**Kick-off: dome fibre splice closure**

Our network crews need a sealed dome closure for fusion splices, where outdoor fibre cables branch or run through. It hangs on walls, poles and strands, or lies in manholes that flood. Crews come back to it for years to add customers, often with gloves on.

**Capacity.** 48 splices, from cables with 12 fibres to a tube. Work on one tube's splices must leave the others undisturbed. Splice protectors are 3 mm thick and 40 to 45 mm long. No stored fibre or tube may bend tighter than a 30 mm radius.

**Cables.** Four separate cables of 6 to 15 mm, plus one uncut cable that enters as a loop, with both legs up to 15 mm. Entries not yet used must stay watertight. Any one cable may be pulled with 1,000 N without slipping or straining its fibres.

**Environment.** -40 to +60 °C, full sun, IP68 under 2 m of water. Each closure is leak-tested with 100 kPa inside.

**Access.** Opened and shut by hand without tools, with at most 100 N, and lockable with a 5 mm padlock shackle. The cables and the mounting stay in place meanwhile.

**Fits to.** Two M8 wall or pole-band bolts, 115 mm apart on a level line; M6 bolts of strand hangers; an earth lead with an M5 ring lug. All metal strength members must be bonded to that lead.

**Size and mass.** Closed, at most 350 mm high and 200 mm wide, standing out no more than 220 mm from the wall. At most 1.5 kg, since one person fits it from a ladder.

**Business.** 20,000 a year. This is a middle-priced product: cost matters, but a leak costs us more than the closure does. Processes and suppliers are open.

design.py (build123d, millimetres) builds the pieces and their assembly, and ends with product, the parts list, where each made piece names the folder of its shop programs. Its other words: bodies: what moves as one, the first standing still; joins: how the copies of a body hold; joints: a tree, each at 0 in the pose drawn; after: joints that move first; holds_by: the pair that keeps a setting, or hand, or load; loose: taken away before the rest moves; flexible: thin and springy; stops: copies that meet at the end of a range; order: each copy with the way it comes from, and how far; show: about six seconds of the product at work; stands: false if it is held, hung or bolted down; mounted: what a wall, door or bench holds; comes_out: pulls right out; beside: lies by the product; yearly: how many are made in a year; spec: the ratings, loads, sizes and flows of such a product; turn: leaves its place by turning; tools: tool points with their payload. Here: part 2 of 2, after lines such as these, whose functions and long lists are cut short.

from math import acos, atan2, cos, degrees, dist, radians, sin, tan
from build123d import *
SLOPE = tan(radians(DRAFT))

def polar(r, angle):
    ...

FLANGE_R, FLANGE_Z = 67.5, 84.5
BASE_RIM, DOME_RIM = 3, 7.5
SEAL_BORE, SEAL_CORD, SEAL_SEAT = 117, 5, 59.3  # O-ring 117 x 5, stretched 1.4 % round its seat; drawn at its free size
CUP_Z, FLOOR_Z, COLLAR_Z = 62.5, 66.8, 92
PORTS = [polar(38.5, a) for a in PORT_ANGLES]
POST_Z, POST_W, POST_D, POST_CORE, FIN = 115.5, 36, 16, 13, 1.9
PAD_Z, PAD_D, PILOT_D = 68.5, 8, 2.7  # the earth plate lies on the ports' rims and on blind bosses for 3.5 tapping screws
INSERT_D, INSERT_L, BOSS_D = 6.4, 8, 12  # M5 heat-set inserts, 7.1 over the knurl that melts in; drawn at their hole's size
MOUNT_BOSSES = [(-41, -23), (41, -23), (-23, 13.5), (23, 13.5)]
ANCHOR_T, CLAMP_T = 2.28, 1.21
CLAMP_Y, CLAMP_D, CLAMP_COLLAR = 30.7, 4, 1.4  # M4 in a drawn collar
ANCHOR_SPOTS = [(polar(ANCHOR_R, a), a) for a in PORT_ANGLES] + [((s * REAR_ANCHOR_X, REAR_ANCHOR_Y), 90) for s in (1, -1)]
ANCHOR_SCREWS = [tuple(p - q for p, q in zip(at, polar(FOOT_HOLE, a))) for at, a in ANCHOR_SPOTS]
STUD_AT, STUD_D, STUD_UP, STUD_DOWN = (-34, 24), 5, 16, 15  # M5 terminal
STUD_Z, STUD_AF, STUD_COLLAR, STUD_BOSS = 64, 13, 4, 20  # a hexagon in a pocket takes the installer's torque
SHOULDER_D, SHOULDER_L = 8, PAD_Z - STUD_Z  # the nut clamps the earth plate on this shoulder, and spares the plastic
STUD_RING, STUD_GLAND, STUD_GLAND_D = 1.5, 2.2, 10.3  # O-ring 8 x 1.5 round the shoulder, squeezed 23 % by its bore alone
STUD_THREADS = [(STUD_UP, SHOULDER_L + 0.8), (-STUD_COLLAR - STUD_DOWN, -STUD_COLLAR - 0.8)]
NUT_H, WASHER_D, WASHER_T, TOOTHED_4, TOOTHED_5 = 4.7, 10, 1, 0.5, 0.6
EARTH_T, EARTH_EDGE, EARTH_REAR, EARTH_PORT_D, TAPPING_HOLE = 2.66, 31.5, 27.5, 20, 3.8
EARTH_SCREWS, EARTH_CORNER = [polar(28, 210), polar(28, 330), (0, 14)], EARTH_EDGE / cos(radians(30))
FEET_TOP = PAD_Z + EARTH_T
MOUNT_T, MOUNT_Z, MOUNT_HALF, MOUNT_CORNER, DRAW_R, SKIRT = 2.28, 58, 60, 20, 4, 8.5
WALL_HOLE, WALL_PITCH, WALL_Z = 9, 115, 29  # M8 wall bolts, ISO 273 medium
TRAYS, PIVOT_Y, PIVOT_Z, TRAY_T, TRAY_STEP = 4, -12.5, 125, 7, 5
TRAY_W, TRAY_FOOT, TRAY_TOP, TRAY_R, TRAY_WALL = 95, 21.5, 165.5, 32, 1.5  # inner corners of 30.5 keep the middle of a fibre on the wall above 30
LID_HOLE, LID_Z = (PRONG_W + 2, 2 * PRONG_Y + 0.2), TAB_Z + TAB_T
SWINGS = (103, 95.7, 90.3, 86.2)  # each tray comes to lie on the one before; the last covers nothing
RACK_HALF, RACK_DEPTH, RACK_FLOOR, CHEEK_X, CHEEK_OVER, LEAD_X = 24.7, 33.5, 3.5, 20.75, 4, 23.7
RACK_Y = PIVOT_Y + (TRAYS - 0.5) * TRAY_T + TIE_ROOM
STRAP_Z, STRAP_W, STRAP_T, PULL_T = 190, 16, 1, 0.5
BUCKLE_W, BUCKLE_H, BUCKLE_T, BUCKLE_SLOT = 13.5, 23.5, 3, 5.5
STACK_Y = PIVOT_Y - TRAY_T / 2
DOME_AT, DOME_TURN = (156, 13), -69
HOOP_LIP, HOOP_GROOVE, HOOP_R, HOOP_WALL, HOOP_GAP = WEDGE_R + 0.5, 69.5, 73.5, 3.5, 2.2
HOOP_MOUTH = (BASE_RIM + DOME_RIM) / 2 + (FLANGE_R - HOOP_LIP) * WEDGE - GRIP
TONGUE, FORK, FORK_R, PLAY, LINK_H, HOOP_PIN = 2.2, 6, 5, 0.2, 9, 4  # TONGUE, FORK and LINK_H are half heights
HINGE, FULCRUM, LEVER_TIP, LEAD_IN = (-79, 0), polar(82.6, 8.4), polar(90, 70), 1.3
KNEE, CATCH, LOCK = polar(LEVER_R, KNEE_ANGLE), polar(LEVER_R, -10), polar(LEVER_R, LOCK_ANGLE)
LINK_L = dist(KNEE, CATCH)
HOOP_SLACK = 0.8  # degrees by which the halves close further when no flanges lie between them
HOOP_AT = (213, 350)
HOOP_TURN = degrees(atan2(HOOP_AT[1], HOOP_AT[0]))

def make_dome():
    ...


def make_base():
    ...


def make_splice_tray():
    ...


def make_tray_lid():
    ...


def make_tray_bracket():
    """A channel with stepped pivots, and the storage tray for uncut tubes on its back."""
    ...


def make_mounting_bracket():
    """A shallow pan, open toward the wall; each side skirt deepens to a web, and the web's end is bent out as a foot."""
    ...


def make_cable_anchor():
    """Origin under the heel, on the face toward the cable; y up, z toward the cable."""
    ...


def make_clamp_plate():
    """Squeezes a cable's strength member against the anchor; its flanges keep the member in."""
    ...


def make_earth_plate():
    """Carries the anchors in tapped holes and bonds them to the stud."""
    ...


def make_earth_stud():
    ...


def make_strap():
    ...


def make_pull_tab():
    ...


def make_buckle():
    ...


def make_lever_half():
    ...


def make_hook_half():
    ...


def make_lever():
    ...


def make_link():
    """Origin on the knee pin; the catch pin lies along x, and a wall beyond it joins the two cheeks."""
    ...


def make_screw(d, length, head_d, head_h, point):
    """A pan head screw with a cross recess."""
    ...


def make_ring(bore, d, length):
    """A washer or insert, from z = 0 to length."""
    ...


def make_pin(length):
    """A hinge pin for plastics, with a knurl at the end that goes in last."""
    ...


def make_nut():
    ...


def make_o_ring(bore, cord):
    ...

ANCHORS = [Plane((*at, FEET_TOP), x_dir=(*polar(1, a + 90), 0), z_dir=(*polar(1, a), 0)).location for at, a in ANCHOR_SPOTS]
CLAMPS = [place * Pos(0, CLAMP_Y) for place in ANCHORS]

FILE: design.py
TRAY_AT = [(0, PIVOT_Y + k * TRAY_T, PIVOT_Z + k * TRAY_STEP) for k in range(TRAYS)]
SEAT_WASHER_Z = STUD_Z - STUD_COLLAR - WASHER_T  # a washer under the hexagon keeps the first outer nut off the thread's run-out
OUTER_NUT_Z = SEAT_WASHER_Z - NUT_H  # the installer's lug goes between the two outer nuts
HOOP = Pos(*HOOP_AT, HOOP_MOUTH + HOOP_WALL) * Rot(0, 0, HOOP_TURN)

SHUT = Pos(HINGE) * Rot(0, 0, HOOP_SLACK) * Pos(-HINGE[0], 0)
LINK = HOOP * Plane(KNEE, x_dir=Vector(CATCH) - Vector(KNEE), z_dir=(0, 0, 1)).location

if __name__ == "__main__":
    anchor, clamp_plate, tray = make_cable_anchor(), make_clamp_plate(), make_splice_tray()
    m4, m5, tapping = make_screw(4, 8, 8, 3.1, 0.5), make_screw(5, 10, 9.5, 3.7, 0.6), make_screw(3.5, 9.5, 6.6, 2.9, 2.8)
    washer_4, washer_5, insert, nut = make_ring(4.3, 9, 0.8), make_ring(5.3, WASHER_D, WASHER_T), make_ring(5, INSERT_D, -INSERT_L), make_nut()
    foot_screw, toothed_4 = make_screw(4, 6, 8, 3.1, 0.5), make_ring(4.3, 8, TOOTHED_4)
    short_pin, long_pin = make_pin(2 * FORK), make_pin(2 * LINK_H)
    under = MOUNT_Z - MOUNT_T - WASHER_T
    assembly = Compound(children=[
        Location() * make_base(),  # Base-1
        Pos(*DOME_AT) * Rot(0, 0, DOME_TURN) * make_dome(),  # Dome-1
        Pos(0, 0, FLANGE_Z + SEAL_CORD / 2) * make_o_ring(SEAL_BORE, SEAL_CORD),  # Dome seal-1
        Location() * make_mounting_bracket(),  # Mounting bracket-1
        *[Pos(x, y, MOUNT_Z) * Rot(180, 0, 0) * insert for x, y in MOUNT_BOSSES],  # Insert
        Pos(0, 0, POST_Z) * insert,  # Insert-5
        *[Pos(x, y, under) * washer_5 for x, y in MOUNT_BOSSES],  # Washer M5
        *[Pos(x, y, under) * Rot(180, 0, 0) * m5 for x, y in MOUNT_BOSSES],  # Screw M5
        Pos(0, 0, POST_Z + RACK_FLOOR - RACK_Y * SLOPE + 0.05) * m5,  # Screw M5-5
        Pos(*STUD_AT, STUD_Z) * make_earth_stud(),  # Earth stud-1
        Pos(*STUD_AT, STUD_Z + STUD_GLAND / 2) * make_o_ring(SHOULDER_D, STUD_RING),  # Stud seal-1
        Pos(*STUD_AT, OUTER_NUT_Z - WASHER_T) * washer_5,  # Washer M5-5
        Pos(*STUD_AT, SEAT_WASHER_Z) * washer_5,  # Washer M5-6
        Pos(*STUD_AT, FEET_TOP) * make_ring(5.3, WASHER_D, TOOTHED_5),  # Toothed washer M5-1
        *[Pos(*STUD_AT, z) * nut for z in (FEET_TOP + TOOTHED_5, OUTER_NUT_Z, OUTER_NUT_Z - WASHER_T - NUT_H)],  # Nut
        Pos(0, 0, PAD_Z) * make_earth_plate(),  # Earth plate-1
        *[Pos(x, y, FEET_TOP) * tapping for x, y in EARTH_SCREWS],  # Tapping screw
        *[place * anchor for place in ANCHORS],  # Cable anchor
        *[Pos(x, y, FEET_TOP + ANCHOR_T) * toothed_4 for x, y in ANCHOR_SCREWS],  # Toothed washer M4
        *[Pos(x, y, FEET_TOP + ANCHOR_T + TOOTHED_4) * foot_screw for x, y in ANCHOR_SCREWS],  # Anchor screw
        *[place * clamp_plate for place in CLAMPS],  # Clamp plate
        *[place * Pos(0, 0, CLAMP_T) * washer_4 for place in CLAMPS],  # Washer M4
        *[place * Pos(0, 0, CLAMP_T + 0.8) * m4 for place in CLAMPS],  # Clamp screw
        Plane((0, RACK_Y, POST_Z), x_dir=(-1, 0, 0), z_dir=(0, 1, 0)).location * make_tray_bracket(),  # Tray bracket-1
        *[Pos(*at) * Rot(90, 0, 0) * tray for at in TRAY_AT],  # Splice tray
        Pos(*TRAY_AT[0]) * Rot(90, 0, 0) * Pos(0, 0, LID_Z) * make_tray_lid(),  # Tray lid-1
        Pos(0, 0, STRAP_Z) * make_strap(),  # Strap-1
        Pos(0, 0, STRAP_Z) * make_pull_tab(),  # Pull tab-1
        Pos(0, STACK_Y - STRAP_T - BUCKLE_T / 2, STRAP_Z) * Rot(90, 0, 0) * make_buckle(),  # Buckle-1
        HOOP * make_lever_half(),  # Lever half-1
        HOOP * SHUT * make_hook_half(),  # Hook half-1
        HOOP * make_lever(),  # Lever-1
        LINK * make_link(),  # Link-1
        *[HOOP * Pos(*at, -FORK) * short_pin for at in (HINGE, FULCRUM)],  # Fork pin
        *[HOOP * Pos(*at, -LINK_H) * long_pin for at in (KNEE, CATCH)],  # Link pin
    ])


def copies(name, first, last):
    return [f"{name}-{k}" for k in range(first, last + 1)]


def on_hoop(at):
    return list((HOOP * Pos(*at)).position)


def latched(lever):
    """The hoop's three hinges while the lever draws the halves on to the flanges; over dead centre the hoop stretches."""
    knee = Vector(FULCRUM) + (Vector(KNEE) - Vector(FULCRUM)).rotate(Axis.Z, -lever)
    a, b, link = knee - Vector(HINGE), Vector(CATCH) - Vector(HINGE), LINK_L + PLAY / 2
    hinge = degrees(acos((a.length ** 2 + b.length ** 2 - link ** 2) / (2 * a.length * b.length))) - a.get_angle(b)
    swing = (Vector(HINGE) + b.rotate(Axis.Z, -hinge) - knee).get_signed_angle(Vector(CATCH) - Vector(KNEE))
    return {"lever": lever, "link": max(lever + swing, 0), "hinge": HOOP_SLACK + max(hinge, 0)}


def put(names, way, travel):
    return {"put": names, "from": list(way), "travel": travel}


UP, DOWN, FRONT = (0, 0, 1), (0, 0, -1), (0, -1, 0)
STEEL = {"material": "stainless steel 304", "finish": "stainless steel"}
NYLON = {"material": "PA6-GF30", "finish": "black plastic"}
CINCH = f"hook-and-loop cinch strap {STRAP_W} x 400, with buckle and pull tab"
HOOP_LIFT = FLANGE_Z + (DOME_RIM - BASE_RIM) / 2 - HOOP_MOUTH - HOOP_WALL

TRAY_JOINTS = [f"tray {k + 1}" for k in range(TRAYS)]
HOOP_PARTS = ["Lever half-1", "Hook half-1", "Lever-1", "Link-1", *copies("Fork pin", 1, 2), *copies("Link pin", 1, 2)]

product = {
    "name": "Dome fibre splice closure",
    "yearly": 20000,
    "pieces": {
        "Base": {"folder": "base", "material": "PP", "finish": "black plastic"},  # impact copolymer for -40 C, UV-stabilised
        "Dome": {"folder": "dome", "material": "PP", "finish": "black plastic"},  # impact copolymer for -40 C, UV-stabilised
        "Tray bracket": {"folder": "tray_bracket", **NYLON},
        "Splice tray": {"folder": "splice_tray", "material": "ABS", "finish": "#bcbcc4 plastic"},
        "Tray lid": {"folder": "tray_lid", "material": "PC", "finish": "clear", "flexible": True},
        "Mounting bracket": {"folder": "mounting_bracket", **STEEL},
        "Cable anchor": {"folder": "cable_anchor", **STEEL, "threads": [
            {"male": False, "d": CLAMP_D, "pitch": 0.7, "from": [0, CLAMP_Y, 0], "to": [0, CLAMP_Y, -ANCHOR_T - CLAMP_COLLAR]}]},
        "Clamp plate": {"folder": "clamp_plate", **STEEL},
        "Earth plate": {"folder": "earth_plate", **STEEL, "threads": [
            {"male": False, "d": CLAMP_D, "pitch": 0.7, "from": [x, y, EARTH_T], "to": [x, y, 0]} for x, y in ANCHOR_SCREWS]},
        "Earth stud": {"folder": "earth_stud", "material": "brass C260", "finish": "nickel", "threads": [
            {"male": True, "d": STUD_D, "pitch": 0.8, "from": [0, 0, a], "to": [0, 0, b]} for a, b in STUD_THREADS]},
        "Lever half": {"folder": "lever_half", **NYLON},
        "Hook half": {"folder": "hook_half", **NYLON},
        "Lever": {"folder": "lever", **NYLON},
        "Link": {"folder": "link", **NYLON},
        "Dome seal": {"bought": f"ORING {SEAL_BORE}x{SEAL_CORD}", "material": "rubber EPDM", "finish": "black rubber"},
        "Stud seal": {"bought": f"ORING {SHOULDER_D}x{STUD_RING}", "material": "rubber EPDM", "finish": "black rubber"},
        "Strap": {"bought": CINCH, "material": "fabric", "finish": "black fabric", "grams": 3},
        "Pull tab": {"bought": CINCH, "material": "fabric", "finish": "#d8404a fabric", "grams": 0.5},
        "Buckle": {"bought": CINCH, "material": "acetal (POM)", "finish": "black plastic", "grams": 0.8},
        "Insert": {"bought": "heat-set insert M5 x 8, knurl 7.1, for a 6.4 hole", "material": "brass", "finish": "brass", "grams": 0.9, "threads": [
            {"male": False, "d": 5, "pitch": 0.8, "from": [0, 0, 0], "to": [0, 0, -INSERT_L]}]},
        "Screw M5": {"bought": "ISO7045 M5x10", **STEEL},  # with a locking patch on the thread
        "Clamp screw": {"bought": "ISO7045 M4x8", **STEEL},
        "Anchor screw": {"bought": "ISO7045 M4x6", **STEEL},
        "Tapping screw": {"bought": "TAPPING 3.5x9.5", **STEEL},
        "Washer M4": {"bought": "ISO7089 M4", **STEEL},
        "Washer M5": {"bought": "ISO7089 M5", **STEEL},
        "Nut": {"bought": "ISO4032 M5", **STEEL},
        "Toothed washer M4": {"bought": "serrated lock washer DIN 6798 A 4.3", **STEEL, "grams": 0.15},  # drawn flat
        "Toothed washer M5": {"bought": "serrated lock washer DIN 6798 A 5.3", **STEEL, "grams": 0.25},  # drawn flat
        "Fork pin": {"bought": "knurled hinge pin 4 x 12, stainless", **STEEL, "grams": 1.2},
        "Link pin": {"bought": "knurled hinge pin 4 x 18, stainless", **STEEL, "grams": 1.8},
    },
    "bodies": {
        "base": ["Base-1"],
        "dome": ["Dome-1"],
        "strap": ["Strap-1", "Pull tab-1", "Buckle-1"],
        "tray 1": ["Splice tray-1", "Tray lid-1"],
        **{TRAY_JOINTS[k]: [f"Splice tray-{k + 1}"] for k in range(1, TRAYS)},
        "hoop": ["Lever half-1", *copies("Fork pin", 1, 2)],
        "hook half": ["Hook half-1"],
        "lever": ["Lever-1"],
        "link": ["Link-1", *copies("Link pin", 1, 2)],
    },
    "joins": [
        *[[insert, "Base-1", "press"] for insert in copies("Insert", 1, 5)],  # pressed in hot, so that the plastic flows into the knurl
        *[[pin, "Lever half-1", "press"] for pin in copies("Fork pin", 1, 2)],
        *[[pin, "Link-1", "press"] for pin in copies("Link pin", 1, 2)],
        *[[tray, "Tray bracket-1", "snap"] for tray in copies("Splice tray", 1, TRAYS)],
        ["Tray lid-1", "Splice tray-1", "snap"],
        ["Dome seal-1", "Base-1", "press"],  # held by its own stretch
    ],
    "joints": [
        {"name": "strap", "type": "slide", "on": "base", "moves": "strap", "at": [0, 0, STRAP_Z], "axis": UP, "range": [0, 140], "comes_out": True,
         "holds_by": ["Strap-1", "Splice tray-1"]},
        *[{"name": name, "type": "hinge", "on": "base", "moves": name, "at": TRAY_AT[k], "axis": [1, 0, 0], "range": [0, SWINGS[k]],
           "after": {"strap": 140, **dict(zip(TRAY_JOINTS[:k], SWINGS))}, "holds_by": "hand"} for k, name in enumerate(TRAY_JOINTS)],
        {"name": "dome", "type": "turn-slide", "on": "base", "moves": "dome", "at": [DOME_AT[0] / 2, DOME_AT[1] / 2, 0], "axis": UP,
         "range": {"slide": [0, 340], "turn": [0, 180]}, "loose": True, "after": {"dome.slide": 340}},
        {"name": "hoop", "type": "turn-slide", "on": "base", "moves": "hoop", "at": [HOOP_AT[0] / 2, HOOP_AT[1] / 2, 0], "axis": UP,
         "range": {"slide": [0, 315], "turn": [-180, 0]}, "loose": True, "after": {"dome.slide": 340, "hoop.slide": 315}},
        # On the flanges the link's pin lies in the hook and closes a loop, and the seal's spring-back holds the lever past dead centre.
        {"name": "lever", "type": "hinge", "on": "hoop", "moves": "lever", "at": on_hoop(FULCRUM), "axis": DOWN, "range": [0, 150], "after": {"link": 150}},
        {"name": "link", "type": "hinge", "on": "lever", "moves": "link", "at": on_hoop(KNEE), "axis": UP, "range": [0, 192]},
        {"name": "hinge", "type": "hinge", "on": "hoop", "moves": "hook half", "at": on_hoop(HINGE), "axis": DOWN, "range": [0, 220], "after": {"link": 150}},
    ],
    "stops": [
        {"joint": "tray 1", "at": SWINGS[0], "between": ["Splice tray-1", "Tray bracket-1"]},
        *[{"joint": TRAY_JOINTS[k], "at": SWINGS[k], "between": [f"Splice tray-{k + 1}", f"Splice tray-{k}"]} for k in range(1, TRAYS)],
        {"joint": "lever", "at": 0, "between": ["Lever-1", "Lever half-1"]},
    ],

    "order": [
        {"put": ["Base-1"]},
        put(copies("Insert", 1, 4), DOWN, 70), put(["Insert-5"], UP, 20),
        {"group": "stud", "steps": [{"put": ["Earth stud-1"]}, put(["Stud seal-1"], UP, 20)]}, put(["@stud"], DOWN, 90),
        put(["Earth plate-1"], UP, 50), put(copies("Tapping screw", 1, 3), UP, 60), put(["Toothed washer M5-1"], UP, 50), put(["Nut-1"], UP, 50),
        put(["Washer M5-6"], DOWN, 70), put(["Nut-2"], DOWN, 70), put(["Washer M5-5"], DOWN, 70), put(["Nut-3"], DOWN, 70),
        *[put(copies(name, 1, 6), UP, 50) for name in ("Cable anchor", "Toothed washer M4", "Anchor screw")],
        *[put([f"{name}-{k + 1}"], (*polar(1, a), 0), 50) for k, (_, a) in enumerate(ANCHOR_SPOTS) for name in ("Clamp plate", "Washer M4", "Clamp screw")],
        put(["Mounting bracket-1"], DOWN, 70), put(copies("Washer M5", 1, 4), DOWN, 70), put(copies("Screw M5", 1, 4), DOWN, 70),
        put(["Dome seal-1"], UP, 40),
        put(["Tray bracket-1"], UP, 20), put(["Screw M5-5"], UP, 200),
        *[put([tray], FRONT, 60) for tray in copies("Splice tray", 1, TRAYS)[::-1]],
        put(["Tray lid-1"], FRONT, 20),
        put(["Strap-1", "Pull tab-1", "Buckle-1"], UP, 140),  # one bought strap, wrapped round and cinched
        put(["Dome-1"], UP, 20),
        {"group": "hoop", "steps": [
            {"put": ["Lever half-1"]}, put(["Hook half-1"], (*polar(1, HOOP_TURN - 90), 0), 30), put(["Fork pin-1"], UP, 20),
            put(["Lever-1"], (*polar(1, HOOP_TURN + 35), 0), 30), put(["Fork pin-2"], UP, 20),
            put(["Link-1"], (*polar(1, HOOP_TURN), 0), 30), put(copies("Link pin", 1, 2), UP, 25)]},
        put(["@hoop"], UP, 30),
    ],
    "show": [
        {"move": {"strap": 140}, "seconds": 0.5},
        {"move": dict(zip(TRAY_JOINTS[:3], SWINGS)), "seconds": 1.2},
        {"move": dict.fromkeys(TRAY_JOINTS[:3], 0), "seconds": 0.9},
        {"move": {"strap": 0, "dome.slide": 320, "link": 60}, "seconds": 0.6},
        {"move": {"dome.turn": 180, "hoop.slide": HOOP_LIFT, "hinge": 170, "lever": 60, "link": 150}, "seconds": 0.6},
        {"move": {"dome.slide": FLANGE_Z}, "seconds": 0.7},
        {"move": {"hoop.turn": -180}, "seconds": 0.7},
        {"move": {"hinge": latched(60)["hinge"] - 0.6}, "seconds": 0.4},
        {"move": {"link": latched(60)["link"]}, "seconds": 0.2},
        *[{"move": latched(lever), "seconds": 0.15} for lever in range(60, -1, -15)],
    ],
    "stands": False, "mounted": ["Mounting bracket-1"],  # in use it is bolted to a wall or pole
    "beside": ["Dome-1", *HOOP_PARTS],  # main parts, taken off for work on the fibres
    "spec": {
        "size": [None, None, TRAY_AT[-1][2] + TRAY_TOP], "grams": 1320, "watts": 0, "ip": 68,
        "mates": [["Mounting bracket-1", f"holes {WALL_PITCH}"], ["Earth stud-1", "M5"]],
        "swap": {"pull": UP, "grip": "Dome-1", "release": "lever", "tools": False},
        "loads": [
            # The rated cable pull, tried whole on an anchor and whole on a port
            {"on": "Cable anchor-2", "newtons": 1000, "way": DOWN, "at": list(CLAMPS[1].position)},
            {"on": "Base-1", "newtons": 1000, "way": DOWN, "at": [*PORTS[1], CUP_Z / 2]},
            {"in": "Dome-1", "bar": 1}, {"in": "Base-1", "bar": 1}, {"joint": "lever", "newtons": 100}],
    },
}
